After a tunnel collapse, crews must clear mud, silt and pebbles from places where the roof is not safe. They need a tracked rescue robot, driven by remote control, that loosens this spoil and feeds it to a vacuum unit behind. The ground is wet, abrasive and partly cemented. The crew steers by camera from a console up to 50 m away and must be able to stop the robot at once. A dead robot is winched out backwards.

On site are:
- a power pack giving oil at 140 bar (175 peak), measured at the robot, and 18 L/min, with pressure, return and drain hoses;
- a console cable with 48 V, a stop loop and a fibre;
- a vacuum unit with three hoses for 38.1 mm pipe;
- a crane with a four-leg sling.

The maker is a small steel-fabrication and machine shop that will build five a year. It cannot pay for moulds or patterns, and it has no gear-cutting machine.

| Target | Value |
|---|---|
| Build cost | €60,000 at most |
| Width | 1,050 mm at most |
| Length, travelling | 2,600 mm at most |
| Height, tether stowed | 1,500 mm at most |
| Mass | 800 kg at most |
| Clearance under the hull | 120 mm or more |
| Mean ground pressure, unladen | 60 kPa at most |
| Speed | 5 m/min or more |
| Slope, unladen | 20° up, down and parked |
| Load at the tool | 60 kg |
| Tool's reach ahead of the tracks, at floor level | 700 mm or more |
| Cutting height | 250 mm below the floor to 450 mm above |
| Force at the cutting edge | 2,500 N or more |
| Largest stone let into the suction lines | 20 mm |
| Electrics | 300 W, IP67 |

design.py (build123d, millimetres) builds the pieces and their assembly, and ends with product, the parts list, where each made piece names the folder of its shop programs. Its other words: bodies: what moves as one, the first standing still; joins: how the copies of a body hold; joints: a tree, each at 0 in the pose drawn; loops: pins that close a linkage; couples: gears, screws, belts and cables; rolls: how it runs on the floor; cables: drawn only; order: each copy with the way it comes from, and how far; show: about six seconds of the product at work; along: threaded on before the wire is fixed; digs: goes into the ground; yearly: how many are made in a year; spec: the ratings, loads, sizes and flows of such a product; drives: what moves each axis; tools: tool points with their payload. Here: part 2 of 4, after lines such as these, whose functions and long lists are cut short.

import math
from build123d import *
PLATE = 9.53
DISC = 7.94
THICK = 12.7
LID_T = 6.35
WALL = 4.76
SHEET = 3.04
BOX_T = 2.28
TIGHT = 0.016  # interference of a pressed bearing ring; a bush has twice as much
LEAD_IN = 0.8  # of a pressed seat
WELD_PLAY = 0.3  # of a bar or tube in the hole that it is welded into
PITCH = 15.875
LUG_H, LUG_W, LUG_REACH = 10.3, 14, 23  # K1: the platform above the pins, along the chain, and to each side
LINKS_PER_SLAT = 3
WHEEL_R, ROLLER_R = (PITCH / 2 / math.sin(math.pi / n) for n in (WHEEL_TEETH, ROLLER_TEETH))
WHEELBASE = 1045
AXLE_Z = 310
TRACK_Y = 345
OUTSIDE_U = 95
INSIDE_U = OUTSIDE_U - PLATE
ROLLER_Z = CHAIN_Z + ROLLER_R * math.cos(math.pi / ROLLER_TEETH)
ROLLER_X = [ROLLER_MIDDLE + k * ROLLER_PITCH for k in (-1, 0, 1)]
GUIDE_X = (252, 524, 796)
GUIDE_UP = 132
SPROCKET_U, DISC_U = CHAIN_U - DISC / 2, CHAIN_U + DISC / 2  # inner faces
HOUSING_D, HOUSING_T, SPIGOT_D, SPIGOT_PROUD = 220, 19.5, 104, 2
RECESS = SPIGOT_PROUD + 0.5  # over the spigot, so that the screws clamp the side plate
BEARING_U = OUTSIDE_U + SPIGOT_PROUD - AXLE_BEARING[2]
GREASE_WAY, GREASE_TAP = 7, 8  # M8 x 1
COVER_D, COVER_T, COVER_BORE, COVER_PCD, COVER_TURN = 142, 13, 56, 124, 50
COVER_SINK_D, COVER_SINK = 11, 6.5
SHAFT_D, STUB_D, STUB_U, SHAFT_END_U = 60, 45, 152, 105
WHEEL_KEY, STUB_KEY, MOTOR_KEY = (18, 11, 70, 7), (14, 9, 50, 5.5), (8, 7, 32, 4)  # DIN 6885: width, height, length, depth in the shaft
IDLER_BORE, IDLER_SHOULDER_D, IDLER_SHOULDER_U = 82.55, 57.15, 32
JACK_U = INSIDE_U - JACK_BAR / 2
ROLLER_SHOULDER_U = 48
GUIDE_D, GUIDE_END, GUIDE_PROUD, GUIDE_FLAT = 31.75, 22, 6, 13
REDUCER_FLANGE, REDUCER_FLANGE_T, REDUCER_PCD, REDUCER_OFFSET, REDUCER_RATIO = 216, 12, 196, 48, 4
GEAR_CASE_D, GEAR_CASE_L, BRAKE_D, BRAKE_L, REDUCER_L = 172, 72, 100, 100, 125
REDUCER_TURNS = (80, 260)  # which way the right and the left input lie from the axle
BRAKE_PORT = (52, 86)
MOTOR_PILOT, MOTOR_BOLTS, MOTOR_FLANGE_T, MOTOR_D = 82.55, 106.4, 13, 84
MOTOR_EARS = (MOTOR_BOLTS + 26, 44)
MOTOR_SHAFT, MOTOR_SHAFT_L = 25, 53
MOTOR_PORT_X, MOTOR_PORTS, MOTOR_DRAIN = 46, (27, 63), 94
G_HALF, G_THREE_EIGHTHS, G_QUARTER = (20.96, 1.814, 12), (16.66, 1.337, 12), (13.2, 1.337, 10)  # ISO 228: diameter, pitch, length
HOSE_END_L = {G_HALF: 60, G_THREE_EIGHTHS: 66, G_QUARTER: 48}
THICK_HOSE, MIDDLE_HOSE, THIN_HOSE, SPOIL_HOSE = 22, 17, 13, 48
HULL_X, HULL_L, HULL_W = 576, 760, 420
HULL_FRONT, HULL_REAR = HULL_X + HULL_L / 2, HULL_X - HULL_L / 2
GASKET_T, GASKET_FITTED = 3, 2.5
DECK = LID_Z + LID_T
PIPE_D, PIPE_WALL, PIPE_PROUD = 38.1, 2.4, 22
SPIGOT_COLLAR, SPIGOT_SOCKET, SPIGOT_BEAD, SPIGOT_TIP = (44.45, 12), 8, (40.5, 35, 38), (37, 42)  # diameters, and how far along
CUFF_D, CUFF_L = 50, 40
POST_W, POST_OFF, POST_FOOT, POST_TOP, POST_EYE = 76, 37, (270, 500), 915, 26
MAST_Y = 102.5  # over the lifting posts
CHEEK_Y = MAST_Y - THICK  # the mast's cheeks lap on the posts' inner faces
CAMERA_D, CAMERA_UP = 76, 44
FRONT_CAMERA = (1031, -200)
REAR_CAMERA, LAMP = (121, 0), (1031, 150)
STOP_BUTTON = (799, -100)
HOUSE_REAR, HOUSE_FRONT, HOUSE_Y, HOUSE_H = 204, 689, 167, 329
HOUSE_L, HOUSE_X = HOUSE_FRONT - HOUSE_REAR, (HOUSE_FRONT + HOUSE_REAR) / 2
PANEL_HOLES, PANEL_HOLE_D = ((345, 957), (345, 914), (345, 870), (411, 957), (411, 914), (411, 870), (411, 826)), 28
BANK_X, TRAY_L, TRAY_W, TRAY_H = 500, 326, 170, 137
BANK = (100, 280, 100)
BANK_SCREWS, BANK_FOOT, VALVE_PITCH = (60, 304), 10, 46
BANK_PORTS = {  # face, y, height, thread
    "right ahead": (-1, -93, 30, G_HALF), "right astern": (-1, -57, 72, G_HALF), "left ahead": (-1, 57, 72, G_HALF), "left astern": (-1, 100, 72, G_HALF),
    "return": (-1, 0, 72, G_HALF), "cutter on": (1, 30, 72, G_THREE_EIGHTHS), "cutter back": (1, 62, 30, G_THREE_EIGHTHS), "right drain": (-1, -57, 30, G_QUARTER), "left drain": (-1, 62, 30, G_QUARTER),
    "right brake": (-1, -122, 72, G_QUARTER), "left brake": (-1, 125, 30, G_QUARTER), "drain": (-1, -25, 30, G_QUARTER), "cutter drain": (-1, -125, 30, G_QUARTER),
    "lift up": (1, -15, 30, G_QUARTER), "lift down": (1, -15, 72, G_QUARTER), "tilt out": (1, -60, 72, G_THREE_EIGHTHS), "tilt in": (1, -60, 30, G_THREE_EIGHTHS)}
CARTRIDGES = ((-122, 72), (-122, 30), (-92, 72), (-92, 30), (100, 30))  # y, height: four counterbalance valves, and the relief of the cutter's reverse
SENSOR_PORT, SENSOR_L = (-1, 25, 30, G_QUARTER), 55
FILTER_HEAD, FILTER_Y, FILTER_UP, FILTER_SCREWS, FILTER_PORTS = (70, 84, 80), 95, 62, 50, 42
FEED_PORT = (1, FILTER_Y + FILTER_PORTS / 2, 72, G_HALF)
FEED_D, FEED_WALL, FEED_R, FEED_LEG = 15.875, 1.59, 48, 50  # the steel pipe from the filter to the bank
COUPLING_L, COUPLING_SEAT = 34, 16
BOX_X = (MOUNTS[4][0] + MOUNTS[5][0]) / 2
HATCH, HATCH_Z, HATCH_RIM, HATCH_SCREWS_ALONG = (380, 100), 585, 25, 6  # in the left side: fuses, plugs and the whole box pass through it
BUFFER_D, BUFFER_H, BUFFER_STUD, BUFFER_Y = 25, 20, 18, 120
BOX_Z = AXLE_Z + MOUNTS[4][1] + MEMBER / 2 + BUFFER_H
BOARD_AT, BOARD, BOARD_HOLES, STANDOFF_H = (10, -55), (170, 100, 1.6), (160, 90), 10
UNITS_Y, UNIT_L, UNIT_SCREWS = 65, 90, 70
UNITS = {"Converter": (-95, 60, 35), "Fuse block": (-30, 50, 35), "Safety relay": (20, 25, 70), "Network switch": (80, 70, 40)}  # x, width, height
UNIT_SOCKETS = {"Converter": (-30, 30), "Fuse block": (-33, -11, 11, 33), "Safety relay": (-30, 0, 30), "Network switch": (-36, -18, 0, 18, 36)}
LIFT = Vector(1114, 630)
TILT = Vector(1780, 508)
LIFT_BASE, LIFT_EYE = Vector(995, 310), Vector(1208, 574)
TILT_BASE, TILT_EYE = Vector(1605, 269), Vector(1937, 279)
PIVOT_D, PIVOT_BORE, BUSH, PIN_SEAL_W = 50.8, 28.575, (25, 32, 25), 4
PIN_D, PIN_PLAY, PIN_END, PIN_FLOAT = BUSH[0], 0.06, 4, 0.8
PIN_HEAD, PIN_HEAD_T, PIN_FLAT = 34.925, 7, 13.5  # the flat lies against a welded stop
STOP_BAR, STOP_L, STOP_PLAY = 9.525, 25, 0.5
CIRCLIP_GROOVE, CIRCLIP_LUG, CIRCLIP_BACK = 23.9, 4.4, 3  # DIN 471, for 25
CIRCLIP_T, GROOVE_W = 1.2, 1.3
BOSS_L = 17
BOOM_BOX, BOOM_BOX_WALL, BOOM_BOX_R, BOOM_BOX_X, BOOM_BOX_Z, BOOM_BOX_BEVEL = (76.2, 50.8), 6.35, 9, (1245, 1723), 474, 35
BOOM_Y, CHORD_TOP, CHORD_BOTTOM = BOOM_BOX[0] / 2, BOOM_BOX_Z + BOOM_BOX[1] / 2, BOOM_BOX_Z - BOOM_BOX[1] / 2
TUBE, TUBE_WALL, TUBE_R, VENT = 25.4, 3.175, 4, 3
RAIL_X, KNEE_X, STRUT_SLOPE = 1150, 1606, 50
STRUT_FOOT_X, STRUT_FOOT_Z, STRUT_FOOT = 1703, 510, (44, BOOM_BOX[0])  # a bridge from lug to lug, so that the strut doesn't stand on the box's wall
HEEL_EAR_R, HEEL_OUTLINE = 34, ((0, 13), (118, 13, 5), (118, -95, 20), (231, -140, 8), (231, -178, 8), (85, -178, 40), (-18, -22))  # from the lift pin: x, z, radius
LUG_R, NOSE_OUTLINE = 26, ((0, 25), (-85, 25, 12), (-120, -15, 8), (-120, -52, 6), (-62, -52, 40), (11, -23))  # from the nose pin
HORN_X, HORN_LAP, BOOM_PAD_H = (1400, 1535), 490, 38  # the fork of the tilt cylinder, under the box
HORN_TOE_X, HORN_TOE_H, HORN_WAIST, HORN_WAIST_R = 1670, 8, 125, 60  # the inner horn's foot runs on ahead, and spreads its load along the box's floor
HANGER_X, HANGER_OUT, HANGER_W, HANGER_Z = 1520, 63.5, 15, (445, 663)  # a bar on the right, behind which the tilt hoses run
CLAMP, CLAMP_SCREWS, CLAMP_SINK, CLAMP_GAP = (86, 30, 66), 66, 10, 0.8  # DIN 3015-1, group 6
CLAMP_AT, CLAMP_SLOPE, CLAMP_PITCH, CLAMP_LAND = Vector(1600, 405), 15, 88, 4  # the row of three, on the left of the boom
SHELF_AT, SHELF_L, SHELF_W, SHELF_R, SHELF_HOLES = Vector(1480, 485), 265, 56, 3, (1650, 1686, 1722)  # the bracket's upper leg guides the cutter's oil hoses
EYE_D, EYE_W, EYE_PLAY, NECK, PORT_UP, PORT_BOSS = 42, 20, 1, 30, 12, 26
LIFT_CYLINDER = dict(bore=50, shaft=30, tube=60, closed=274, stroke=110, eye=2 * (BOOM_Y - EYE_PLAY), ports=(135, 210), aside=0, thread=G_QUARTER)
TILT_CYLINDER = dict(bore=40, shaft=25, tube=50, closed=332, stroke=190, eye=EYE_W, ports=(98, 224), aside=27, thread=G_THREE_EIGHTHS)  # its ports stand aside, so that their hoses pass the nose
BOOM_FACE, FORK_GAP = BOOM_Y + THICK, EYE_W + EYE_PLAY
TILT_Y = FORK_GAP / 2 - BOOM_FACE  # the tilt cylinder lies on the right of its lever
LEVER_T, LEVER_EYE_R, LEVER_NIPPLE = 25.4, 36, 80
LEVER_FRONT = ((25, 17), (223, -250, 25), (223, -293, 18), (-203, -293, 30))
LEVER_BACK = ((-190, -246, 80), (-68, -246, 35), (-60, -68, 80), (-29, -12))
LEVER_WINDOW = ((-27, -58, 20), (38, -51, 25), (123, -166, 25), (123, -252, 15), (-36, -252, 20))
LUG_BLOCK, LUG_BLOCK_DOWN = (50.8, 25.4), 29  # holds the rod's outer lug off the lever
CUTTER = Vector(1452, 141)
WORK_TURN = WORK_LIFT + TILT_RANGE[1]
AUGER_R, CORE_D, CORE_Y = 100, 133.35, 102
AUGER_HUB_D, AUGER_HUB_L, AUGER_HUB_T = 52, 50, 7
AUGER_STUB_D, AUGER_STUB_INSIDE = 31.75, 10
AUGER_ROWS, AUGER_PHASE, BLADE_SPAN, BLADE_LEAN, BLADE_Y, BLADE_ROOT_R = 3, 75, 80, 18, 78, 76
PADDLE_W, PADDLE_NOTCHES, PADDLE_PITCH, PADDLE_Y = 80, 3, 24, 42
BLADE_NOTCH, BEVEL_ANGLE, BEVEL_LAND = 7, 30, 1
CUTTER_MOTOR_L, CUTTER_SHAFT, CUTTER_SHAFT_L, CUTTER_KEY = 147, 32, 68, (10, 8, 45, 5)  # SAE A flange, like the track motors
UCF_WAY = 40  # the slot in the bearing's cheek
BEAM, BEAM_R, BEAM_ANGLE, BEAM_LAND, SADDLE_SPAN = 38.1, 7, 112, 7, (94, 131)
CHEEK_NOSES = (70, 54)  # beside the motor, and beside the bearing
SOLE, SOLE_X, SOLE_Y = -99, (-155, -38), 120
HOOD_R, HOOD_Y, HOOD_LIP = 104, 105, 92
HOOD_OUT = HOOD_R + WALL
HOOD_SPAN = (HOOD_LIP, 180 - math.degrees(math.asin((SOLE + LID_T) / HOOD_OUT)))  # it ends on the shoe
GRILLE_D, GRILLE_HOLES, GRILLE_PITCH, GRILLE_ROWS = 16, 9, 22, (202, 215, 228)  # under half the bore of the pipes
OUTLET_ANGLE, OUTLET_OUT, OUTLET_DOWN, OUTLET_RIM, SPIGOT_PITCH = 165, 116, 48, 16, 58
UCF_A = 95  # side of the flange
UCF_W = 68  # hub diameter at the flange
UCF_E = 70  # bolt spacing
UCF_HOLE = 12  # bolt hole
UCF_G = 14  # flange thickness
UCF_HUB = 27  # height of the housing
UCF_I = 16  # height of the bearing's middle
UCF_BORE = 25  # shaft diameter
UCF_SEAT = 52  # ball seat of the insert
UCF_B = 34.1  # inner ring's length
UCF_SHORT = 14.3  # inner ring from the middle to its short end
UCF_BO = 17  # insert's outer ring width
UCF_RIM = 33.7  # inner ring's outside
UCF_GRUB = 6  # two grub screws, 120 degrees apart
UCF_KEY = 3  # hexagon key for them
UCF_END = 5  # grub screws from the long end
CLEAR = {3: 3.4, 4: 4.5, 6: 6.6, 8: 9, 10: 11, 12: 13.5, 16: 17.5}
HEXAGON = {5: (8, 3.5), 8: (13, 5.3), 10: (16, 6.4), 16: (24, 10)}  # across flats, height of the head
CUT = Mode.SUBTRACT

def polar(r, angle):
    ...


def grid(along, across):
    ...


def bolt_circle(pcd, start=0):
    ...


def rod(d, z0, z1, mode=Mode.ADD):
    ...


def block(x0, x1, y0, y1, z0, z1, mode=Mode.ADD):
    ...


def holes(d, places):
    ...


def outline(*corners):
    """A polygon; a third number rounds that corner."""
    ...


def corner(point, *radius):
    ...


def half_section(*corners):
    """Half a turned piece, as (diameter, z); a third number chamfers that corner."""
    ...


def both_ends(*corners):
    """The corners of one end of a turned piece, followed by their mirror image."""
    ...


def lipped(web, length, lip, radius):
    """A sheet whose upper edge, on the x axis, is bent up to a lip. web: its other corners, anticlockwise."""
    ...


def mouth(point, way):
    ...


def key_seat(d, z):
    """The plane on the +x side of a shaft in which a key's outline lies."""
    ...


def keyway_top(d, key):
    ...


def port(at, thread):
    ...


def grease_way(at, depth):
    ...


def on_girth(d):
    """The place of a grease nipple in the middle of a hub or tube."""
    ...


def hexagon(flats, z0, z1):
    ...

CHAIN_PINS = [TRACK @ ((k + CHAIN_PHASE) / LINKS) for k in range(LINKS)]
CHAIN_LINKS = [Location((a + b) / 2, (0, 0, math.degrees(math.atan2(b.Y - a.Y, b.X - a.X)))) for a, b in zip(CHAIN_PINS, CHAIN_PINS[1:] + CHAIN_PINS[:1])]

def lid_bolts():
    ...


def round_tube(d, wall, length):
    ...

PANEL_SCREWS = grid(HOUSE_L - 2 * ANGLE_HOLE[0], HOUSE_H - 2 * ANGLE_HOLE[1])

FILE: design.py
# ---------------------------------------------------------------- boom
def make_heel_plate():
    with BuildPart() as heel:
        with BuildSketch():
            add(outline(*reversed(HEEL_OUTLINE)))
            Circle(HEEL_EAR_R)
            Circle((PIVOT_D + WELD_PLAY) / 2, mode=CUT)
            holes(PIN_D, [LIFT_EYE - LIFT])
        extrude(amount=THICK)
    return heel.part


def pin_lug(corners, t):
    """A plate that ends in a round eye about its pin."""
    with BuildPart() as lug:
        with BuildSketch():
            add(outline(*corners))
            Circle(LUG_R)
            Circle(PIN_D / 2, mode=CUT)
        extrude(amount=t)
    return lug.part


def make_nose_lug():
    return pin_lug(NOSE_OUTLINE, THICK)


def horn(top):
    """From the tilt cylinder's base pin up to the box; both edges are tangent to the eye. It laps the box's side, or stands on its floor with a toe."""
    rear, front = (Vector(x, CHORD_BOTTOM) - TILT_BASE for x in HORN_X)
    low, high = (polar(LUG_R, math.degrees(math.atan2(p.Y, p.X) + side * math.acos(LUG_R / p.length))) for p, side in ((rear, 1), (front, -1)))
    lap = [corner(front), *[(p.X, top - TILT_BASE.Y, 6) for p in (front, rear)]]
    toe = [corner(high + (front - high).normalized() * HORN_WAIST, HORN_WAIST_R), *[(HORN_TOE_X - TILT_BASE.X, front.Y - down) for down in (HORN_TOE_H, 0)]]
    return pin_lug([corner(low), corner(high), *(lap if top > CHORD_BOTTOM else toe), corner(rear)], DISC)


def make_inner_horn():
    return horn(CHORD_BOTTOM)


def make_outer_horn():
    return horn(HORN_LAP)


def make_boom_pad():  # under the outer horn on the right, and under the hose bracket on the left
    with BuildPart() as pad:
        with BuildSketch():
            RectangleRounded(HORN_X[1] - HORN_X[0] + 2 * THICK, BOOM_PAD_H, 6)
        extrude(amount=THICK)
    return pad.part


def box_tube(size, wall, radius, length, bevels=(0, 0), vent=None):
    """It lies along z; without a wall it is a solid bar. Each end is sawn through the axis; a bevel moves its +y side along z."""
    with BuildPart() as tube:
        with BuildSketch(Plane.XY.offset(-size[1])):
            if wall:
                RectangleRounded(*size, radius)
                RectangleRounded(*[side - 2 * wall for side in size], radius - wall, mode=CUT)
            else:
                Rectangle(*size)
        extrude(amount=length + 2 * size[1])
        for z, angle, keep in zip((0, length), bevels, (Keep.TOP, Keep.BOTTOM)):
            split(bisect_by=Plane((0, 0, z), z_dir=(0, -math.tan(math.radians(angle)), 1)), keep=keep)
        if vent:
            with Locations(mouth((0, 0, vent), (0, -1, 0))):
                rod(VENT, 0, size[1], CUT)  # vents the weld and drains
    return tube.part


STRUT_SINE, STRUT_TOP = math.sin(math.radians(STRUT_SLOPE)), Vector(KNEE_X, LIFT.Y) + Vector(-TUBE / 2 / math.tan(math.radians(STRUT_SLOPE)), TUBE / 2)
STRUT_L, SQUARE_TUBE = (STRUT_TOP.Y - STRUT_FOOT_Z - PLATE) / STRUT_SINE, ((TUBE, TUBE), TUBE_WALL, TUBE_R)
CHORD = (BOOM_BOX, BOOM_BOX_WALL, BOOM_BOX_R, BOOM_BOX_X[1] - BOOM_BOX_X[0], (0, BOOM_BOX_BEVEL))
RAIL = (*SQUARE_TUBE, KNEE_X + TUBE / 2 / STRUT_SINE - RAIL_X, (0, STRUT_SLOPE - 90))
STRUT = ((TUBE, TUBE), 0, 0, STRUT_L, (90 - STRUT_SLOPE,) * 2)
HANGER_ARM = (*SQUARE_TUBE, HANGER_OUT)


def make_boom_box():
    return box_tube(*CHORD)


def make_boom_rail():
    return box_tube(*RAIL)


def make_boom_strut():
    return box_tube(*STRUT)


def make_strut_foot():
    with BuildPart() as foot:
        with BuildSketch():
            RectangleRounded(*STRUT_FOOT, 2)
        extrude(amount=PLATE)
    return foot.part


def make_cross_tube():
    return box_tube(*HANGER_ARM)


BUSH_SEAT = BUSH[2] + PIN_SEAL_W


def pivot_tube(end):
    seat = end - BUSH_SEAT
    with BuildPart() as tube:
        revolve(half_section(*both_ends((PIVOT_D, end, 1)), *both_ends((BUSH[1] - 2 * TIGHT, -end, LEAD_IN), (BUSH[1] - 2 * TIGHT, -seat), (PIVOT_BORE, -seat))), Axis.Z)
        with Locations(on_girth(PIVOT_D)):
            rod(GREASE_WAY, -PIVOT_D / 2, 0, CUT)
    return tube.part


LIFT_TUBE_Y, NOSE_Y = CHEEK_Y - PLATE - 0.5, BOOM_Y - 0.5


def make_lift_tube():
    with BuildPart() as tube:
        add(pivot_tube(LIFT_TUBE_Y))
        grease_way(on_girth(PIVOT_D), GREASE_TAP)
    return tube.part


def make_nose_tube():
    return pivot_tube(NOSE_Y)


def make_hose_hanger():
    with BuildPart() as hanger:
        with BuildSketch():
            Rectangle(HANGER_W, HANGER_Z[1] - HANGER_Z[0], align=(Align.CENTER, Align.MIN))
        extrude(amount=PLATE)
    return hanger.part


def headed_pin(face):
    """Its head seats on one plate's outer face, and its circlip lies beyond the other's."""
    d, top, grip = PIN_D - PIN_PLAY, face + PIN_HEAD_T, -face - PIN_FLOAT
    end = grip - GROOVE_W - PIN_END
    with BuildPart() as pin:
        revolve(half_section((0, top), (PIN_HEAD, top, 1), (PIN_HEAD, face), (d, face), (d, grip), (CIRCLIP_GROOVE, grip), (CIRCLIP_GROOVE, grip - GROOVE_W), (d, grip - GROOVE_W), (d, end, 1), (0, end)), Axis.Z)
        block(PIN_FLAT, PIN_HEAD, -PIN_HEAD, PIN_HEAD, face, top, CUT)
    return pin.part


MAST_FACE, FORK_FACE, LEVER_FACE = CHEEK_Y + BOSS_L, FORK_GAP / 2 + DISC, (LEVER_T / 2 + BOOM_FACE + PLATE) / 2  # half of what each pin passes through


def make_lift_pin():
    return headed_pin(MAST_FACE)


def make_nose_pin():
    return headed_pin(BOOM_FACE)


def make_fork_pin():
    return headed_pin(FORK_FACE)


def make_lever_pin():
    return headed_pin(LEVER_FACE)


def make_pin_stop():
    with BuildPart() as stop:
        Box(STOP_BAR, STOP_L, STOP_BAR)
    return stop.part


BRACKET_FACE = BOOM_FACE + SHELF_W
CLAMP_ROW = [CLAMP_AT + polar(k * CLAMP_PITCH, CLAMP_SLOPE) for k in (1, 0, -1)]


def make_hose_bracket():
    """Welded to the left pad and nose lug; the three spoil hoses are clamped to its outer face."""
    along, across = polar(CLAMP_PITCH + CLAMP[0] / 2 + CLAMP_LAND, CLAMP_SLOPE), polar(CLAMP[1] / 2 + CLAMP_LAND, CLAMP_SLOPE + 90)
    land = [corner(CLAMP_AT - SHELF_AT + at, 6) for at in (across - along, -across - along, along - across, along + across)]
    with BuildPart() as bracket:
        add(lipped([(0, -TUBE, 20), *land[:3], (SHELF_L, -TUBE, 12)], SHELF_L, SHELF_W, SHELF_R))
        with Locations(*[at - SHELF_AT + polar(side * CLAMP_SCREWS / 2, CLAMP_SLOPE) for at in CLAMP_ROW for side in (-1, 1)]):
            rod(CLEAR[6], 0, SHEET, CUT)
        with Locations(*[mouth((x - SHELF_AT.X, 0, SHELF_W / 2), (0, 1, 0)) for x in SHELF_HOLES]):
            rod(PANEL_HOLE_D, -SHEET, 0, CUT)
    return bracket.part


# ---------------------------------------------------------------- cutter head
def on_outlet(out, below):
    """A point of the head: out from the auger's axis along the spigots, and below that line."""
    return polar(out, OUTLET_ANGLE) + polar(below, OUTLET_ANGLE + 90)


def down_to_shoe(out):
    """How far below that line the shoe's upper face lies."""
    return (SOLE + LID_T - on_outlet(out, 0).Y) / on_outlet(0, 1).Y


ROOF_FOOT, OUTLET_FACE = math.sqrt(HOOD_OUT ** 2 - OUTLET_DOWN ** 2), OUTLET_OUT + PLATE
OUTLET_W = round(down_to_shoe(OUTLET_OUT) - OUTLET_DOWN, 1)
OUTLET_MIDDLE = OUTLET_DOWN + OUTLET_W / 2
BEAM_AT, HEAD_BEAM = polar(HOOD_OUT + BEAM / 2, BEAM_ANGLE), ((BEAM, BEAM), WALL, BEAM_R, 2 * HOOD_Y, (0, 0), HOOD_Y / 2)
LEVER_GREASE = mouth(polar(LEVER_EYE_R, LEVER_NIPPLE) + Vector(0, 0, LEVER_T / 2), polar(1, LEVER_NIPPLE))


def over_beam(side, land):
    """A point beyond one of the head beam's outer corners: 1 the rear one, -1 the front."""
    return BEAM_AT + Vector(BEAM / 2 + land, side * (BEAM / 2 + land)).rotate(Axis.Z, BEAM_ANGLE)


def lever_blank():
    at = CUTTER - TILT
    toe, heel, crown, beam = (at + p.rotate(Axis.Z, -WORK_TURN) for p in (*[polar(HOOD_R, a) for a in SADDLE_SPAN], over_beam(1, 2 * BEAM_LAND), BEAM_AT))
    with BuildPart() as lever:
        with BuildSketch():
            add(outline(*reversed([*LEVER_FRONT, corner(toe), corner(heel), corner(crown, 20), *LEVER_BACK])))
            Circle(LEVER_EYE_R)
            add(outline(*reversed(LEVER_WINDOW)), mode=CUT)
            holes(2 * HOOD_OUT, [at])  # the saddle on the hood, and the notch for the beam
            with Locations(Location(beam, BEAM_ANGLE - WORK_TURN) * Pos(-BEAM / 2, 0)):
                RectangleRounded(2 * BEAM + WELD_PLAY, BEAM + WELD_PLAY, BEAM_R, mode=CUT)
            Circle((PIVOT_D + WELD_PLAY) / 2, mode=CUT)
            holes(PIN_D, [TILT_EYE - TILT])
        extrude(amount=LEVER_T)
    return lever.part


def make_tilt_lever():
    with BuildPart() as lever:
        add(lever_blank())
        grease_way(LEVER_GREASE, LEVER_EYE_R / 2)
    return lever.part


def make_lug_block():
    with BuildPart() as spacer:
        Box(*LUG_BLOCK, BOOM_FACE - LEVER_T / 2)
    return spacer.part


def make_rod_lug():
    foot = -LUG_BLOCK_DOWN - LUG_BLOCK[1]
    return pin_lug([(LUG_R, 0), (-LUG_R, 0), (-LUG_R, foot, 3), (LUG_R, foot, 3)], PLATE)


def make_head_beam():
    return box_tube(*HEAD_BEAM)


def bevel(edge, inward, length, t=LID_T, both=False, land=BEVEL_LAND):
    """Grinds the cutting edge that runs from a point, with the metal on its left: on the upper face, or on both."""
    drop = (t - land) / (2 if both else 1)
    run = drop / math.tan(math.radians(BEVEL_ANGLE))
    with BuildSketch(Plane(edge, x_dir=polar(1, inward), z_dir=polar(1, inward - 90))) as wedge:
        Polygon((0, t - drop), (run, t), (0, t), align=None)
        if both:
            Polygon((0, 0), (run, 0), (0, drop), align=None)
    extrude(wedge.sketch, length, mode=CUT)


def strip(width, length, t):
    with BuildPart() as plate:
        with BuildSketch():
            Rectangle(width, length, align=(Align.MIN, Align.CENTER))
        extrude(amount=t)
    return plate.part


GRILLE_Y = [(k - (GRILLE_HOLES - 1) / 2) * GRILLE_PITCH for k in range(GRILLE_HOLES)]


def hood_section(angle):
    return Plane((0, 0, 0), x_dir=polar(1, angle), z_dir=polar(1, angle - 90))


def make_hood():
    """Rolled round the auger. Its holes are flush, and the paddles wipe off the stones that can't pass."""
    middle = HOOD_R + WALL / 2
    with BuildPart() as hood:
        with BuildSketch(hood_section(HOOD_SPAN[0])), Locations((middle, 0)):
            Rectangle(WALL, 2 * HOOD_Y)
        revolve(axis=Axis.Z, revolution_arc=HOOD_SPAN[1] - HOOD_SPAN[0])
        with Locations(*[mouth((0, 0, y), polar(1, angle)) for y in GRILLE_Y for angle in GRILLE_ROWS]):
            rod(GRILLE_D, HOOD_R - WALL, HOOD_OUT + WALL, CUT)
    return hood.part


def make_hood_shoe():
    """Slides on the floor of the cut, bears the cutter's reaction, and is the floor of the suction box."""
    with BuildPart() as shoe:
        block(*SOLE_X, -SOLE_Y, SOLE_Y, 0, LID_T)
        fillet(shoe.edges().filter_by(Axis.Z).group_by(Axis.X)[0], 2)
        bevel((SOLE_X[1], -SOLE_Y), 180, 2 * SOLE_Y)
    return shoe.part


FLANGE_BOLTS = [(0, side * MOTOR_BOLTS / 2) for side in (-1, 1)]
CUTTER_BOLTS, UCF_HOLES = [Vector(at).rotate(Axis.Z, BEAM_ANGLE) for at in FLANGE_BOLTS], grid(UCF_E, UCF_E)
CUTTER_PILOT = MOTOR_PILOT + 0.05


def head_cheek(nose):
    """It ends the hood, the beam and the suction box, and stands on the shoe."""
    floor = SOLE + LID_T
    return outline((SOLE_X[1] - BEAM / 2, floor), (nose, -UCF_A / 2 - BEAM_LAND, 20), (nose, UCF_A / 2 + BEAM_LAND, 20), corner(over_beam(-1, BEAM_LAND), 10), corner(over_beam(1, BEAM_LAND), 10),
                   corner(on_outlet(OUTLET_FACE, OUTLET_DOWN)), corner(on_outlet(OUTLET_FACE, down_to_shoe(OUTLET_FACE))))


def make_motor_cheek():
    with BuildPart() as cheek:
        with BuildSketch():
            add(head_cheek(CHEEK_NOSES[0]))
            Circle(CUTTER_PILOT / 2, mode=CUT)
            holes(12, CUTTER_BOLTS)
        extrude(amount=THICK)
        chamfer(cheek.edges().filter_by(GeomType.CIRCLE).group_by(Axis.Z)[0].sort_by(SortBy.RADIUS)[-1], LEAD_IN)
    return cheek.part


def make_bearing_cheek():  # the drum comes out through its slot
    with BuildPart() as cheek:
        with BuildSketch():
            add(head_cheek(CHEEK_NOSES[1]))
            SlotCenterPoint((AUGER_R / 2, 0), (0, 0), UCF_WAY, mode=CUT)
            holes(10, UCF_HOLES)
        extrude(amount=PLATE)
    return cheek.part


def make_suction_roof():
    return strip(OUTLET_OUT - ROOF_FOOT, 2 * HOOD_Y, WALL)


SPIGOT_PLACES = [(0, k * SPIGOT_PITCH) for k in (-1, 0, 1)]
OUTLET_SCREWS = [at for across in (SPIGOT_PITCH, 2 * HOOD_Y - OUTLET_RIM) for at in grid(OUTLET_W - OUTLET_RIM, across)]


def outlet_plate(t, hole, window):
    with BuildPart() as plate:
        with BuildSketch():
            Rectangle(OUTLET_W, 2 * HOOD_Y)
            holes(hole, OUTLET_SCREWS)
            if window:
                RectangleRounded(OUTLET_W - 2 * OUTLET_RIM, 2 * (HOOD_Y - OUTLET_RIM), 6, mode=CUT)
            else:
                holes(SPIGOT_COLLAR[0] + WELD_PLAY, SPIGOT_PLACES)
        extrude(amount=t)
    return plate.part


def make_suction_frame():
    return outlet_plate(PLATE, 6, True)


def make_suction_gasket():
    return outlet_plate(GASKET_T, CLEAR[6], True)


def make_suction_lid():  # it comes off with the hoses on it, and the box is raked out
    return outlet_plate(LID_T, CLEAR[6], False)


CORE_DISC = round(CORE_D - 2 * WALL - WELD_PLAY, 1)


def make_auger_tube():
    return round_tube(CORE_D, WALL, 2 * CORE_Y)


def make_auger_disc():
    return round_tube(CORE_DISC, (CORE_DISC - AUGER_STUB_D - WELD_PLAY) / 2, PLATE)


STUB_SHOULDER = HOOD_Y - CORE_Y + PLATE + UCF_I - UCF_SHORT
STUB_CLIP = STUB_SHOULDER + UCF_B


def make_auger_stub():
    """From the drum's end at z = 0. The bearing's inner ring lies between its shoulder and a circlip, which take the drum's side thrust off the grub screws."""
    journal, root, lip = UCF_BORE - 0.02, -PLATE - AUGER_STUB_INSIDE, STUB_CLIP + GROOVE_W
    with BuildPart() as stub:
        revolve(half_section((0, root), (AUGER_STUB_D, root), (AUGER_STUB_D, STUB_SHOULDER, 0.5), (journal, STUB_SHOULDER), (journal, STUB_CLIP), (CIRCLIP_GROOVE, STUB_CLIP), (CIRCLIP_GROOVE, lip),
                             (journal, lip), (journal, lip + PIN_END, 1), (0, lip + PIN_END)), Axis.Z)
    return stub.part


def make_auger_hub():
    """From its outer face at z = 0. It floats on the motor's keyed shaft: the flanged bearing locates the drum."""
    bore, disc = CUTTER_SHAFT + 0.05, CORE_DISC
    with BuildPart() as hub:
        revolve(half_section((bore, 0, LEAD_IN), (disc, 0, 2), (disc, -AUGER_HUB_T, 0.5), (AUGER_HUB_D, -AUGER_HUB_T, 3), (AUGER_HUB_D, -AUGER_HUB_L, 1), (bore, -AUGER_HUB_L, LEAD_IN)), Axis.Z)
        block(0, keyway_top(CUTTER_SHAFT, CUTTER_KEY), -CUTTER_KEY[0] / 2, CUTTER_KEY[0] / 2, -AUGER_HUB_L, 0, CUT)
    return hub.part


def blade_blank():
    half = BLADE_SPAN / 2
    with BuildPart() as blank:
        with BuildSketch():
            add(outline((0, 0), *[corner(polar(2 * AUGER_R, a)) for a in (-half, half)]))
            Circle(AUGER_R, mode=Mode.INTERSECT)
            holes(2 * BLADE_ROOT_R, [(CORE_D / 2 - BLADE_ROOT_R, 0)])
            holes(2 * BLADE_NOTCH, [polar(AUGER_R, a * half / 2) for a in (-1, 0, 1)])  # teeth that break cemented sludge
        extrude(amount=LID_T)
    return blank.part


def make_auger_blade():
    with BuildPart() as blade:
        add(blade_blank())
        bevel(polar(2 * AUGER_R, BLADE_SPAN / 2), BLADE_SPAN / 2 - 90, 2 * AUGER_R, both=True)
    return blade.part


def make_auger_paddle():
    with BuildPart() as paddle:
        with BuildSketch():
            with Locations(((AUGER_R + CORE_D / 2) / 2, 0)):
                Rectangle(AUGER_R - CORE_D / 2, PADDLE_W)
            holes(2 * BLADE_NOTCH, [(AUGER_R, (k - (PADDLE_NOTCHES - 1) / 2) * PADDLE_PITCH) for k in range(PADDLE_NOTCHES)])
        extrude(amount=LID_T)
        bevel((AUGER_R, -PADDLE_W / 2), 180, PADDLE_W)
    return paddle.part


# ---------------------------------------------------------------- standard parts
def hex_bolt(m, length):
    flats, head = HEXAGON[m]
    with BuildPart() as bolt:
        add(hexagon(flats, 0, head))
        rod(m, -length, 0)
    return bolt.part


def socket_screw(m, length, head):
    """head: "cap" (ISO 4762), "button" (ISO 7380), "sunk" (ISO 10642) or "none" (ISO 4026)."""
    shape = {"cap": [(0, m), (1.5 * m + (m < 10), m, 0.1 * m), (1.5 * m + (m < 10), 0), (m, 0)], "button": [(0, 0.55 * m), (0.8 * m, 0.55 * m), (1.5 * m, 0.3 * m), (1.8 * m, 0.08 * m), (1.8 * m, 0), (m, 0)],
             "sunk": [(0, 0), (2.24 * m, 0), (m, -0.62 * m)], "none": [(0, 0), (m, 0)]}[head]
    top = shape[0][1]
    with BuildPart() as screw:
        revolve(half_section(*shape, (m, -length, 0.06 * m), (0, -length)), Axis.Z)
        add(hexagon({"cap": 0.8, "none": 0.5}.get(head, 0.62) * m, top - 0.42 * m, top), mode=CUT)
    return screw.part


def nut(m, flats, height):
    with BuildPart() as body:
        add(hexagon(flats, 0, height))
        rod(m, 0, height, CUT)
    return body.part

def lock_nut(m):
    """ISO 7040, with a nylon insert."""
    flats, height, overall = {6: (10, 5.2, 7), 8: (13, 6.8, 9.2)}[m]
    with BuildPart() as body:
        add(nut(m, flats, height))
        revolve(half_section((m, height), (0.94 * flats, height), (0.8 * flats, overall), (m, overall)), Axis.Z)
    return body.part


def bearing_ring(size, outer):
    bore, d, w = size
    split = bore + 0.33 * (d - bore)
    low, high = (split + 0.1, d) if outer else (bore, split)
    with BuildPart() as ring:
        revolve(half_section((low, 0), (high, 0), (high, w), (low, w)), Axis.Z)
    return ring.part


def shaft_seal(d, outside, w):
    with BuildPart() as seal:
        revolve(half_section((d + 3.5, 0), (outside, 0, 0.6), (outside, w, 0.6), (outside - 5, w), (outside - 5, 0.3 * w), (d + 5.5, 0.3 * w), (d + 5.5, 0.95 * w), (d + 3.5, 0.95 * w), (d, 0.72 * w), (d + 3.3, 0.3 * w)), Axis.Z)
    return seal.part


def parallel_key(width, height, length, _):
    with BuildPart() as key:
        with BuildSketch():
            SlotOverall(length, width)
        extrude(amount=height)
    return key.part


def make_pin_seal():
    d, outside, w = PIN_D, BUSH[1] + 0.15, PIN_SEAL_W
    with BuildPart() as seal:
        revolve(half_section((d + 1.5, 0), (outside, 0, 0.3), (outside, w, 0.3), (d + 1, w), (d - 0.8, 0.75 * w), (d + 1.5, 0.4 * w)), Axis.Z)
    return seal.part


def make_circlip():
    groove, lug, back = CIRCLIP_GROOVE, CIRCLIP_LUG, CIRCLIP_BACK
    with BuildPart() as ring:
        with BuildSketch():
            with Locations((0, 0.2 * back)):
                Circle(groove / 2 + 0.8 * back)
            with Locations((0, -groove / 2)):
                Rectangle(12, 2 * lug - 2)
                Rectangle(4, 3 * lug, mode=CUT)
            Circle(groove / 2, mode=CUT)
            holes(2, [(side * 4, -groove / 2 - 1.2) for side in (-1, 1)])
        extrude(amount=CIRCLIP_T)
    return ring.part


def make_spring_pin():
    with BuildPart() as pin:
        rod(6, -18, 0)
        rod(4.5, -18, 0, CUT)
        block(-0.4, 0.4, -3, 0, -18, 0, CUT)
    return pin.part


def make_grease_nipple():
    with BuildPart() as nipple:
        revolve(half_section((2, -5.5), (8, -5.5), (8, 0), (6, 0), (6, 3), (4.9, 4.4), (4.9, 5.8), (6.5, 6.8), (6.5, 7.9), (3.2, 10.5), (2, 10.5)), Axis.Z)
        add(nut(6, 9, 3))
    return nipple.part


def make_buffer():
    with BuildPart() as buffer:
        rod(BUFFER_D, 0, BUFFER_H)
        rod(6, -BUFFER_STUD, BUFFER_H + BUFFER_STUD)
    return buffer.part


def make_gland():
    with BuildPart() as gland:
        revolve(half_section((14, -6), (20, -6), (20, 0), (21, 0), (21, 17), (23, 17), (23, 24, 3), (14, 24)), Axis.Z)
        add(nut(20, 24, 6))
        with Locations((0, 0, 7)):
            add(nut(20, 24, 10))
    return gland.part


def make_grommet():
    d = PANEL_HOLE_D
    with BuildPart() as grommet:
        revolve(half_section((d - 3, -2), (d + 5, -2), (d + 5, 0), (d, 0), (d, SHEET), (d + 5, SHEET), (d + 5, SHEET + 2), (d - 3, SHEET + 2)), Axis.Z)
    return grommet.part


def hose_end(thread):
    """A port adapter with the hose's swivel nut and crimped ferrule on it."""
    d, length = thread[0], HOSE_END_L[thread]
    flats = round(d + 6)
    with BuildPart() as end:
        rod(d, -thread[2], length)
        add(hexagon(flats, 0, 0.15 * length))
        add(hexagon(flats, 0.2 * length, 0.45 * length))
        rod(flats - 1, 0.5 * length, length)
        rod(0.55 * d, -thread[2], length, CUT)
    return end.part


def make_pipe_coupling():
    d, flats = G_HALF[0], 27
    with BuildPart() as coupling:
        rod(d, -G_HALF[2], COUPLING_L)
        add(hexagon(flats, 0, 10))
        add(hexagon(flats, COUPLING_SEAT, COUPLING_L))
        rod(FEED_D, COUPLING_SEAT, COUPLING_L, CUT)
        rod(FEED_D - 2 * FEED_WALL, -G_HALF[2], COUPLING_SEAT, CUT)
    return coupling.part


def make_hose_cuff():
    with BuildPart() as cuff:
        revolve(half_section((PIPE_D, 0, 1), (CUFF_D, 0, 1), (CUFF_D, CUFF_L, 1), (PIPE_D, CUFF_L)), Axis.Z)
    return cuff.part


def make_hose_clamp():
    """One half, from the hose's axis outwards."""
    length, width, height = CLAMP
    with BuildPart() as half:
        with BuildSketch(Plane.XY.offset(CLAMP_GAP / 2)):
            RectangleRounded(length, width, 6)
        extrude(amount=(height - CLAMP_GAP) / 2)
        Cylinder(SPOIL_HOSE / 2, width, rotation=(90, 0, 0), mode=CUT)
        with Locations(*[(side * CLAMP_SCREWS / 2, 0, height / 2) for side in (-1, 1)]):
            CounterBoreHole(CLEAR[6] / 2, COVER_SINK_D / 2, CLAMP_SINK)
    return half.part


# ---------------------------------------------------------------- bought units
MOTOR_PORT_PLACES = [mouth((MOTOR_PORT_X, 0, z), (1, 0, 0)) for z in MOTOR_PORTS]
DRAIN_PLACE = mouth((MOTOR_PORT_X, 0, MOTOR_DRAIN), (1, 0, 0))
INPUT_AT = Pos(REDUCER_OFFSET, 0)
BRAKE_PLACE = INPUT_AT * mouth((0, -BRAKE_PORT[0], BRAKE_PORT[1]), (0, -1, 0))
INPUT_BOLTS = [INPUT_AT * Pos(*at, REDUCER_L) for at in FLANGE_BOLTS]
REDUCER_BOLTS = bolt_circle(REDUCER_PCD)[1:]  # the sixth lies under the brake
PINION_D = 2 * REDUCER_OFFSET / (REDUCER_RATIO - 1)
RING_D, RING_OUTSIDE = REDUCER_RATIO * PINION_D, GEAR_CASE_D - 20


def orbital_motor(length, shaft):
    with BuildPart() as case:
        with BuildSketch():
            SlotOverall(*MOTOR_EARS, rotation=90)
            Circle(MOTOR_D / 2 + 4)
            holes(CLEAR[12], FLANGE_BOLTS)
        extrude(amount=MOTOR_FLANGE_T)
        revolve(half_section((0, -6), (MOTOR_PILOT, -6, 1), (MOTOR_PILOT, 0), (MOTOR_D, 0), (MOTOR_D, 88), (MOTOR_D - 3, 88), (MOTOR_D - 3, length - 12), (MOTOR_D, length - 12), (MOTOR_D, length, 3), (0, length)), Axis.Z)
        block(0, MOTOR_PORT_X, -22, 22, MOTOR_FLANGE_T, 86)
        rod(shaft + 0.1, -6, 20, CUT)
        rod(50.1, 19.9, 80.1, CUT)
        for at in MOTOR_PORT_PLACES:
            port(at, G_HALF)
        with Locations(DRAIN_PLACE):
            rod(22, -10, 0)
        port(DRAIN_PLACE, G_QUARTER)
    return case.part


def motor_shaft(d, reach, key):
    width, height, length, depth = key
    with BuildPart() as shaft:
        revolve(half_section((0, -reach), (d, -reach, 1), (d, 20), (50, 20), (50, 80), (0, 80)), Axis.Z)
        with BuildSketch(key_seat(d - 2 * depth, 3 + length / 2 - reach)):
            SlotOverall(length, width)
        extrude(amount=height)
    return shaft.part


def make_ucf_housing():
    with BuildPart() as housing:
        with BuildSketch():
            RectangleRounded(UCF_A, UCF_A, (UCF_A - UCF_E) / 2)
        extrude(amount=UCF_G)
        fillet(housing.edges().group_by(Axis.Z)[-1], 1.5)
        with Locations((0, 0, UCF_G)):
            Cone(UCF_W / 2 - 0.5, 0.46 * UCF_W, UCF_HUB - UCF_G, align=(Align.CENTER, Align.CENTER, Align.MIN))
        with Locations(Pos(0, 0, (UCF_G + UCF_HUB) / 2 + 1) * Rot(0, 0, -90) * Rot(0, 90, 0)):  # the grease nipple
            Cylinder(3.5, UCF_W / 2 + 4, align=(Align.CENTER, Align.CENTER, Align.MIN))
            Cylinder(2.2, UCF_W / 2 + 8, align=(Align.CENTER, Align.CENTER, Align.MIN))
        with Locations((0, 0, UCF_I)):
            Sphere(UCF_SEAT / 2 + 0.05, mode=Mode.SUBTRACT)  # the insert swivels in this seat
        with Locations((0, 0, UCF_I / 2)):
            Box(UCF_SEAT + 0.1, UCF_BO + 0.6, UCF_I, mode=Mode.SUBTRACT)  # the insert goes in here, turned on edge
        Cylinder(0.42 * UCF_A, 0.7 * UCF_G, mode=Mode.SUBTRACT)  # the back is hollow
        with GridLocations(UCF_E, UCF_E, 2, 2):
            Cylinder(UCF_HOLE / 2, 3 * UCF_G, mode=Mode.SUBTRACT)
    return housing.part


def make_ucf_outer_ring():
    with BuildPart() as ring:
        Sphere(UCF_SEAT / 2)
        Cylinder(UCF_SEAT, UCF_BO, mode=Mode.INTERSECT)
        Cylinder(UCF_RIM / 2 + 0.05, UCF_BO, mode=Mode.SUBTRACT)
        with Locations((0, 0, -UCF_BO / 2), (0, 0, UCF_BO / 2)):
            Cylinder(0.2 * UCF_RIM + 0.3 * UCF_SEAT, 2.4, mode=Mode.SUBTRACT)  # the seals lie a little deep
    return Pos(0, 0, UCF_I) * ring.part


def make_ucf_inner_ring():
    with BuildPart() as ring:
        Cylinder(UCF_RIM / 2, UCF_B, align=(Align.CENTER, Align.CENTER, Align.MIN))
        chamfer(ring.edges().filter_by(GeomType.CIRCLE), 0.6)
        Cylinder(UCF_BORE / 2, 3 * UCF_B, mode=Mode.SUBTRACT)
        for turn in (-100, 20):
            side = Pos(0, 0, UCF_B - UCF_END) * Rot(0, 0, turn) * Pos(UCF_RIM / 2, 0, 0) * Rot(0, 90, 0)
            with Locations(side):
                Cylinder(UCF_GRUB / 2, 1.6, mode=Mode.SUBTRACT)  # a grub screw, just under the surface
            with BuildSketch(Plane(side)):
                RegularPolygon(UCF_KEY / math.sqrt(3), 6)
            extrude(amount=-3, mode=Mode.SUBTRACT)
    return Pos(0, 0, UCF_I - UCF_SHORT) * ring.part


def make_reducer_case():
    with BuildPart() as case:
        revolve(half_section((0, 0), (REDUCER_FLANGE, 0, 1), (REDUCER_FLANGE, REDUCER_FLANGE_T, 1), (GEAR_CASE_D, REDUCER_FLANGE_T), (GEAR_CASE_D, GEAR_CASE_L, 2), (0, GEAR_CASE_L)), Axis.Z)
        with BuildSketch(Plane.XY.offset(BRAKE_L)), Locations(INPUT_AT):
            SlotOverall(*MOTOR_EARS, rotation=90)
        extrude(amount=REDUCER_L - BRAKE_L)
        with Locations(INPUT_AT):
            rod(BRAKE_D, GEAR_CASE_L, REDUCER_L)
            for d, low, high in ((55.1, 66.1, 110.1), (44.1, 110.1, 117), (MOTOR_PILOT + 0.05, 117, REDUCER_L)):
                rod(d, low, high, CUT)
        for d, low, high in ((SPIGOT_D + 0.1, 0, RECESS), (82, RECESS, 8), (70.1, 8, 29.9), (RING_OUTSIDE + 4, 29.9, 66.1)):
            rod(d, low, high, CUT)
        with Locations(*REDUCER_BOLTS):
            rod(CLEAR[10], 0, REDUCER_FLANGE_T, CUT)
        with Locations(*INPUT_BOLTS):
            rod(12, -22, 0, CUT)
        with Locations(BRAKE_PLACE):
            rod(24, -10, 0)
        port(BRAKE_PLACE, G_QUARTER)
    return case.part


def make_reducer_output():
    with BuildPart() as sleeve:
        revolve(half_section((STUB_D, 3, 0.5), (70, 3), (70, 30), (RING_OUTSIDE, 30), (RING_OUTSIDE, 66), (RING_D + 0.2, 66), (RING_D + 0.2, 38), (62, 38), (62, 64), (0, 64), (0, 58), (STUB_D, 58)), Axis.Z)
        block(0, keyway_top(STUB_D, STUB_KEY), -STUB_KEY[0] / 2, STUB_KEY[0] / 2, 3, 58, CUT)
    return sleeve.part


def make_reducer_input():
    with BuildPart() as pinion:
        revolve(half_section((0, 39), (PINION_D, 39), (PINION_D, 66.2), (55, 66.2), (55, 110), (44, 110), (44, 116), (MOTOR_SHAFT, 116, 0.5), (MOTOR_SHAFT, 70), (0, 70)), Axis.Z)
        block(0, keyway_top(MOTOR_SHAFT, MOTOR_KEY), -MOTOR_KEY[0] / 2, MOTOR_KEY[0] / 2, 70, 116, CUT)
    return pinion.part


PISTON_BACK, PISTON_L = NECK + 12, 28


def cylinder_ports(tube, ports, aside, **_):
    return [mouth((tube / 2 + PORT_UP, aside, z), (1, 0, 0)) for z in ports]


def cross_eye(z, way, width):
    with BuildPart() as eye:
        with Locations(mouth((0, 0, z), (0, 1, 0))):
            Cylinder(EYE_D / 2, width)
        with Locations((0, 0, z)):
            rod(min(24, width - 2), 0, way * NECK)
        with Locations(mouth((0, 0, z), (-way, 0, -way))):
            add(hexagon(9, 0, EYE_D / 2 + 3))
            rod(6.5, 0, EYE_D / 2 + 10)
        with Locations(mouth((0, 0, z), (0, 1, 0))):
            Cylinder(PIN_D / 2 + 0.05, width, mode=CUT)
    return eye.part


def cylinder_barrel(bore, shaft, tube, closed, stroke, eye, ports, aside, thread):
    """Welded, double acting, with cross-tube ends; it lies along z. Each port, on +x, leads to a load-holding valve that the other's pressure opens."""
    front, gland = closed - NECK - 2, PISTON_BACK + PISTON_L + stroke
    with BuildPart() as barrel:
        revolve(half_section((0, NECK), (tube, NECK, 2), (tube, front, 2), (0, front)), Axis.Z)
        add(cross_eye(0, 1, eye))
        with Locations((tube / 2, -8)):
            rod(8, PISTON_BACK, gland)  # feed and pilot pipe
        for z, at in zip(ports, cylinder_ports(tube, ports, aside)):
            block(tube / 4, tube / 2 + PORT_UP / 2, -PORT_BOSS / 2, aside, z - 10, z + 10)
            with Locations(at):
                rod(PORT_BOSS, -tube / 2 - PORT_UP / 2, 0)
            with Locations(mouth((tube / 2 - 2, -PORT_BOSS / 2, z), (0, -1, 0))):
                add(hexagon(14, 0, 8))
            port(at, thread)
        rod(bore, PISTON_BACK, gland, CUT)
        rod(shaft + 0.1, gland, front, CUT)
    return barrel.part


def cylinder_rod(bore, shaft, closed, eye, **_):
    with BuildPart() as ram:
        rod(bore - 0.1, PISTON_BACK, PISTON_BACK + PISTON_L)
        rod(shaft, PISTON_BACK, closed - NECK + 1)
        add(cross_eye(closed, -1, eye))
    return ram.part


def bank_port(face, y, up, _):
    return mouth((face * BANK[0] / 2, y, up), (face, 0, 0))


LOOM_SOCKET = mouth((-18, 138, BANK[2] + 58), (-1, 0, 0))


def make_valve_bank():
    """A manifold with its cartridges, five proportional ISO 4401-03 valves and a shut-off valve, wired to one socket."""
    x, y, z = BANK[0] / 2, BANK[1] / 2, BANK[2]
    with BuildPart() as bank:
        block(-x, x, -y, y, 0, z)
        block(-x, x, -TRAY_L / 2 + 2, TRAY_L / 2 - 2, 0, BANK_FOOT)
        with GridLocations(0, VALVE_PITCH, 1, 6):
            block(-36, 36, -22, 22, z, z + 48)
        with Locations(*[mouth((0, (k - 2.5) * VALVE_PITCH, z + 24), (face, 0, 0)) for k in range(6) for face in (-1, 1) if (k, face) != (5, -1)]):
            rod(42, 36, 92)
            rod(26, 92, 104)
        block(-18, 18, -y, y + 10, z + 48, z + 68)
        with Locations(*[mouth((x, *at), (1, 0, 0)) for at in CARTRIDGES]):
            add(hexagon(22, 0, 24))
            add(hexagon(14, 24, 30))
            rod(8, 30, 42)
        with Locations(*grid(*BANK_SCREWS)):
            rod(CLEAR[8], 0, BANK_FOOT, CUT)
        for place in (*BANK_PORTS.values(), FEED_PORT, SENSOR_PORT):
            port(bank_port(*place), place[3])
    return bank.part


FILTER_PLACES = [mouth((FILTER_HEAD[0], side * FILTER_PORTS / 2, 0), (1, 0, 0)) for side in (-1, 1)]
FILTER_BOLTS = [mouth((0, side * FILTER_SCREWS / 2, 0), (-1, 0, 0)) for side in (-1, 1)]


def make_filter():
    x, y, z = FILTER_HEAD
    with BuildPart() as body:
        block(0, x, -y / 2, y / 2, -z / 2, z / 2)
        with Locations(mouth((x / 2, -y / 2, 0), (0, -1, 0))):
            rod(64, 0, 130)
            add(hexagon(27, 130, 142))
        with Locations(*FILTER_BOLTS):
            rod(8, -16, 0, CUT)
        for at in FILTER_PLACES:
            port(at, G_HALF)
    return body.part


def make_pressure_sensor():
    with BuildPart() as sensor:
        rod(G_QUARTER[0], -G_QUARTER[2], 0)
        add(hexagon(22, 0, 10))
        rod(20, 10, SENSOR_L - 12)
        rod(12, SENSOR_L - 12, SENSOR_L)
    return sensor.part


def stud_foot():
    rod(40, 0, 14)
    rod(8, -26, 0)


CAMERA_PLUG = mouth((0, 0, CAMERA_UP + CAMERA_D / 2 + 10), (0, 0, 1))
LAMP_PLUG = mouth((-34, 0, CAMERA_UP), (-1, 0, 0))


def make_camera():
    with BuildPart() as camera:
        stud_foot()
        with Locations((0, 0, CAMERA_UP)):
            Sphere(CAMERA_D / 2)
        with Locations(CAMERA_PLUG):
            rod(16, -16, 0)
        with Locations(mouth((0, 0, CAMERA_UP), (1, 0, 0))):
            rod(44, 20, 38)
            rod(34, 35, 38, CUT)
    return camera.part


def make_lamp():
    with BuildPart() as lamp:
        stud_foot()
        rod(20, 0, CAMERA_UP)
        with Locations(mouth((0, 0, CAMERA_UP), (1, 0, 0))):
            rod(52, -24, 24)
            rod(14, -34, 0)
            rod(44, 21, 24, CUT)
    return lamp.part


def make_stop_button():
    with BuildPart() as button:
        revolve(half_section((0, -20), (22, -20), (22, 0), (30, 0), (30, 12), (22, 12), (22, 32), (40, 32), (40, 42, 3), (20, 47), (0, 47)), Axis.Z)
    return button.part


STOP_BLOCK_H = 45


def make_stop_contacts():
    with BuildPart() as contacts:
        rod(30, 0, 16)
        block(-15, 15, -20, 20, 16, STOP_BLOCK_H)
        rod(22, 0, 16, CUT)
    return contacts.part


def box_unit(name):
    _, width, height = UNITS[name]
    with BuildPart() as unit:
        block(-width / 2, width / 2, -UNIT_L / 2, UNIT_L / 2, 0, height)
        fillet(unit.edges().filter_by(Axis.Z), 3)
        with Locations(*[(0, y) for y in UNIT_SOCKETS[name]]):
            block(-8, 8, -6, 6, height, height + 10)  # keyed plugs
        with Locations(*[(0, side * UNIT_SCREWS / 2) for side in (-1, 1)]):
            rod(4, 0, 10, CUT)
    return unit.part


COUPLER_D, COUPLER_L = 30, 70


def make_coupler():
    with BuildPart() as coupler:
        revolve(half_section((0, 0), (COUPLER_D - 3, 0, 2), (COUPLER_D - 3, 45, 2), (20, 45), (20, 55), (17, 57), (20, 59), (20, COUPLER_L, 1), (0, COUPLER_L)), Axis.Z)
        add(hexagon(COUPLER_D, 10, 42).rotate(Axis.Z, 30))
    return coupler.part


def make_cable_tie():
    r = THIN_HOSE - 0.3
    with BuildPart() as tie:
        with BuildSketch():
            SlotOverall(2 * r + 2.6, r + 2.6)
            SlotOverall(2 * r, r, mode=CUT)
        extrude(amount=2.4, both=True)
        block(r + 0.5, r + 6, -4, 4, -4, 4)
        block(r + 6, r + 18, -0.65, 0.65, -2.4, 2.4)
    return tie.part


# ---------------------------------------------------------------- places
SIDES = (-1, 1)  # right, left
FACES = [(side, face) for side in SIDES for face in (-1, 1)]  # of a track unit: -1 towards the hull, 1 outwards
FLIP = Rot(180, 0, 0)


def facing(way, x, y, z, turn=0):
    """A place whose z looks left (way 1) or right (-1), and whose x is turned up from straight ahead."""
    ahead = polar(1, turn)
    return Plane((x, y, z), x_dir=(ahead.X, 0, ahead.Y), z_dir=(0, way, 0)).location


def upright(x, y, z, t):
    """The place of a plate that stands along the robot, its middle at y."""
    return facing(-1, x, y + t / 2, z)


def in_track(side, face, u, x, z=AXLE_Z, turn=0):
    return facing(side * face, x, side * (TRACK_Y + face * u), z, turn)


def track_plate(side, face, u, x=0, z=AXLE_Z):
    return upright(x, side * (TRACK_Y + face * (u + PLATE / 2)), z, PLATE)


def forward(x, y, z, way=1):
    return Plane((x, y, z), x_dir=(0, 1, 0), z_dir=(way, 0, 0)).location


def on_pivot(pivot, y=0, way=-1, turn=0):
    return facing(way, pivot.X, y, pivot.Y, turn)


def raised(z, places):
    return [at * Pos(0, 0, z) for at in places]


def on_each(places, *features):
    return [at * (f if isinstance(f, Location) else Pos(*f)) for at in places for f in features]


def meshed(x, z, radius, angle):
    """The least turn that lays one of a sprocket's seats on the chain pin nearest to that side of it."""
    centre = Vector(x, z - AXLE_Z)
    pin = min(CHAIN_PINS, key=lambda p: (p - centre - polar(radius, angle)).length) - centre
    return math.degrees(math.atan2(pin.Y, pin.X) % (2 * math.asin(PITCH / 2 / radius)))


def key_place(d, z, key):
    return key_seat(d - 2 * key[3], z).location


def cylinder_place(base, eye, y=0):
    way = (eye - base).normalized()
    return Plane((base.X, y, base.Y), x_dir=(-way.Y, 0, way.X), z_dir=(way.X, 0, way.Y)).location


def run_out(base, eye, cylinder):
    return (eye - base).length - cylinder["closed"]


def across_head(point, angle):
    """The place of a plate that lies across the head: its x at that angle, its z a right angle further round."""
    return HEAD_AT * Pos(point) * Rot(0, 0, angle) * Rot(-90, 0, 0)


# Track units
SHAFTS = [in_track(s, 1, 0, 0, turn=90) for s in SIDES]
IDLERS = [in_track(s, 1, 0, WHEELBASE) for s in SIDES]
ROLLERS = [in_track(s, 1, 0, x, ROLLER_Z) for s in SIDES for x in ROLLER_X]
ROLLER_ENDS = [(s, f, x) for s in SIDES for x in ROLLER_X for f in (-1, 1)]
WHEEL_SPROCKETS = [in_track(s, f, SPROCKET_U, x, turn=turn + meshed(x, AXLE_Z, WHEEL_R, wrap)) for s in SIDES for x, wrap, turn in ((0, 150, 0), (WHEELBASE, 45, 180)) for f in (-1, 1)]
ROLLER_SPROCKETS = [in_track(s, f, SPROCKET_U, x, ROLLER_Z, meshed(x, ROLLER_Z, ROLLER_R, -90)) for s, f, x in ROLLER_ENDS]
AXLE_BEARINGS = [in_track(s, f, u, x) for s in SIDES for x, u in ((0, BEARING_U), (WHEELBASE, IDLER_SHOULDER_U)) for f in (-1, 1)]
SMALL_BEARINGS = [in_track(s, f, ROLLER_SHOULDER_U, x, ROLLER_Z) for s, f, x in ROLLER_ENDS]
HOUSINGS = [in_track(s, f, INSIDE_U, 0, turn=COVER_TURN + (240 if s == f else 0)) for s, f in FACES]
COVERS = [in_track(s, 1, OUTSIDE_U, 0, turn=COVER_TURN) for s in SIDES]
REDUCERS = [in_track(s, -1, OUTSIDE_U, 0, turn=turn) for s, turn in zip(SIDES, REDUCER_TURNS)]
INPUTS = [at * INPUT_AT * Rot(0, 0, turn - REDUCER_TURNS[0]) for at, turn in zip(REDUCERS, REDUCER_TURNS)]  # both motors' ports look up
TRACK_MOTORS = raised(REDUCER_L, INPUTS)
CAPS = [in_track(s, f, INSIDE_U, x, ROLLER_Z) for s, f in FACES for x in ROLLER_X]
WASHERS = [in_track(s, f, OUTSIDE_U, WHEELBASE) for s, f in FACES]
JACK_YS = [s * (TRACK_Y + f * JACK_U) for s, f in FACES]
GUIDES = [Pos(x, s * TRACK_Y, AXLE_Z + GUIDE_UP) for s in SIDES for x in GUIDE_X]
SHOES = raised(GUIDE_FLAT, GUIDES)
LOCK_BOLT_L = 16
LOCK_BOLTS = [Pos(x, s * (TRACK_Y + f * (INSIDE_U + PLATE / 2)), AXLE_Z + GUIDE_UP + (GUIDE_END - 0.15) / 2 + LOCK_BOLT_L) for s, f in FACES for x in GUIDE_X]
SLATS = [facing(-1, 0, s * TRACK_Y, AXLE_Z) * link * Pos(0, LUG_H) * Rot(-90, 0, 0) for s in SIDES for link in CHAIN_LINKS[::LINKS_PER_SLAT]]
WHEEL_SET_SCREW_L = 25

# Hull, lid and valve house
HULL_AT = Pos(HULL_X, 0, 0)
LID_BOLTS = [Pos(HULL_X + x, y, DECK) for x, y in lid_bolts()]
LIFTING_POSTS = [Pos(x, s * (MAST_Y - THICK / 2), POST_FOOT[0]) * Rot(0, 0, turn) * upright(0, 0, 0, THICK) for x, turn in ((HULL_REAR, 180), (HULL_FRONT, 0)) for s in SIDES]
HOUSE_POSTS = [Pos(HOUSE_REAR, -HOUSE_Y, DECK), Pos(HOUSE_FRONT, -HOUSE_Y, DECK + HOUSE_H) * Rot(0, 180, 0), Pos(HOUSE_REAR, HOUSE_Y, DECK + HOUSE_H) * FLIP, Pos(HOUSE_FRONT, HOUSE_Y, DECK) * Rot(0, 0, 180)]
HOUSE_SCREWS = [facing(s, HOUSE_X + x, s * (HOUSE_Y + SHEET * (2 if z > 0 else 1)), DECK + HOUSE_H / 2 + z) for s in SIDES for x, z in PANEL_SCREWS]
BANK_AT = Pos(BANK_X, 0, DECK + TRAY_H)
FILTER_AT = Pos(BANK_X + TRAY_W / 2, FILTER_Y, DECK + FILTER_UP)
COUPLINGS = [FILTER_AT * FILTER_PLACES[1], BANK_AT * bank_port(*FEED_PORT)]
CAMERAS = [Pos(*FRONT_CAMERA, DECK), Pos(*REAR_CAMERA, DECK) * Rot(0, 0, 180)]
LAMP_AT, STOP_AT = Pos(*LAMP, DECK), Pos(*STOP_BUTTON, DECK)
UNDER_LID = Pos(0, 0, -LID_T) * FLIP
HATCH_AT = facing(1, BOX_X, HULL_W / 2 + PLATE, HATCH_Z)
BOX_AT = Pos(BOX_X, 0, BOX_Z)
BOX_FLOOR = BOX_AT * Pos(0, 0, BOX_T)
BOARD_PLACE = BOX_FLOOR * Pos(*BOARD_AT, STANDOFF_H)
UNIT_PLACES = {name: BOX_FLOOR * Pos(x, UNITS_Y) for name, (x, _, _) in UNITS.items()}

# Boom and head
LIFT_AT, TILT_AT = cylinder_place(LIFT_BASE, LIFT_EYE), cylinder_place(TILT_BASE, TILT_EYE, TILT_Y)
LIFT_OUT, TILT_OUT = run_out(LIFT_BASE, LIFT_EYE, LIFT_CYLINDER), run_out(TILT_BASE, TILT_EYE, TILT_CYLINDER)
PIVOTS = ((LIFT, LIFT_TUBE_Y), (TILT, NOSE_Y))
PINS = [(on_pivot(at, y, way, turn), face) for at, y, way, turn, face in (  # turned towards their stops
    (LIFT, 0, 1, 180, MAST_FACE), (TILT, 0, 1, 165, BOOM_FACE), (LIFT_BASE, 0, 1, -90, BOOM_FACE), (LIFT_EYE, 0, 1, -90, BOOM_FACE),
    (TILT_BASE, TILT_Y, -1, 125, FORK_FACE), (TILT_EYE, LEVER_T / 2 - LEVER_FACE, 1, -90, LEVER_FACE))]
PIN_CLIPS = [at * FLIP * Pos(0, 0, face + PIN_FLOAT) for at, face in PINS]
LIFT_TUBE_AT, LEVER_AT = on_pivot(LIFT, turn=170), on_pivot(TILT, LEVER_T / 2)
STRUT_AT = forward(STRUT_TOP.X, 0, STRUT_TOP.Y) * Rot(STRUT_SLOPE, 0, 0)
BRACKET_AT = on_pivot(SHELF_AT, BRACKET_FACE)
SHELF_GROMMETS = [Pos(x, BRACKET_FACE - SHELF_W / 2, SHELF_AT.Y) * FLIP for x in SHELF_HOLES]
CLAMPS = [on_pivot(at, BRACKET_FACE + CLAMP[2] / 2, 1, CLAMP_SLOPE) for at in CLAMP_ROW]
CLAMP_BOLTS = on_each(CLAMPS, *[(s * CLAMP_SCREWS / 2, 0) for s in SIDES])
HEAD_AT, CUTTER_MOTOR = on_pivot(CUTTER, turn=-WORK_TURN), on_pivot(CUTTER, HOOD_Y + THICK, 1, BEAM_ANGLE - WORK_TURN)
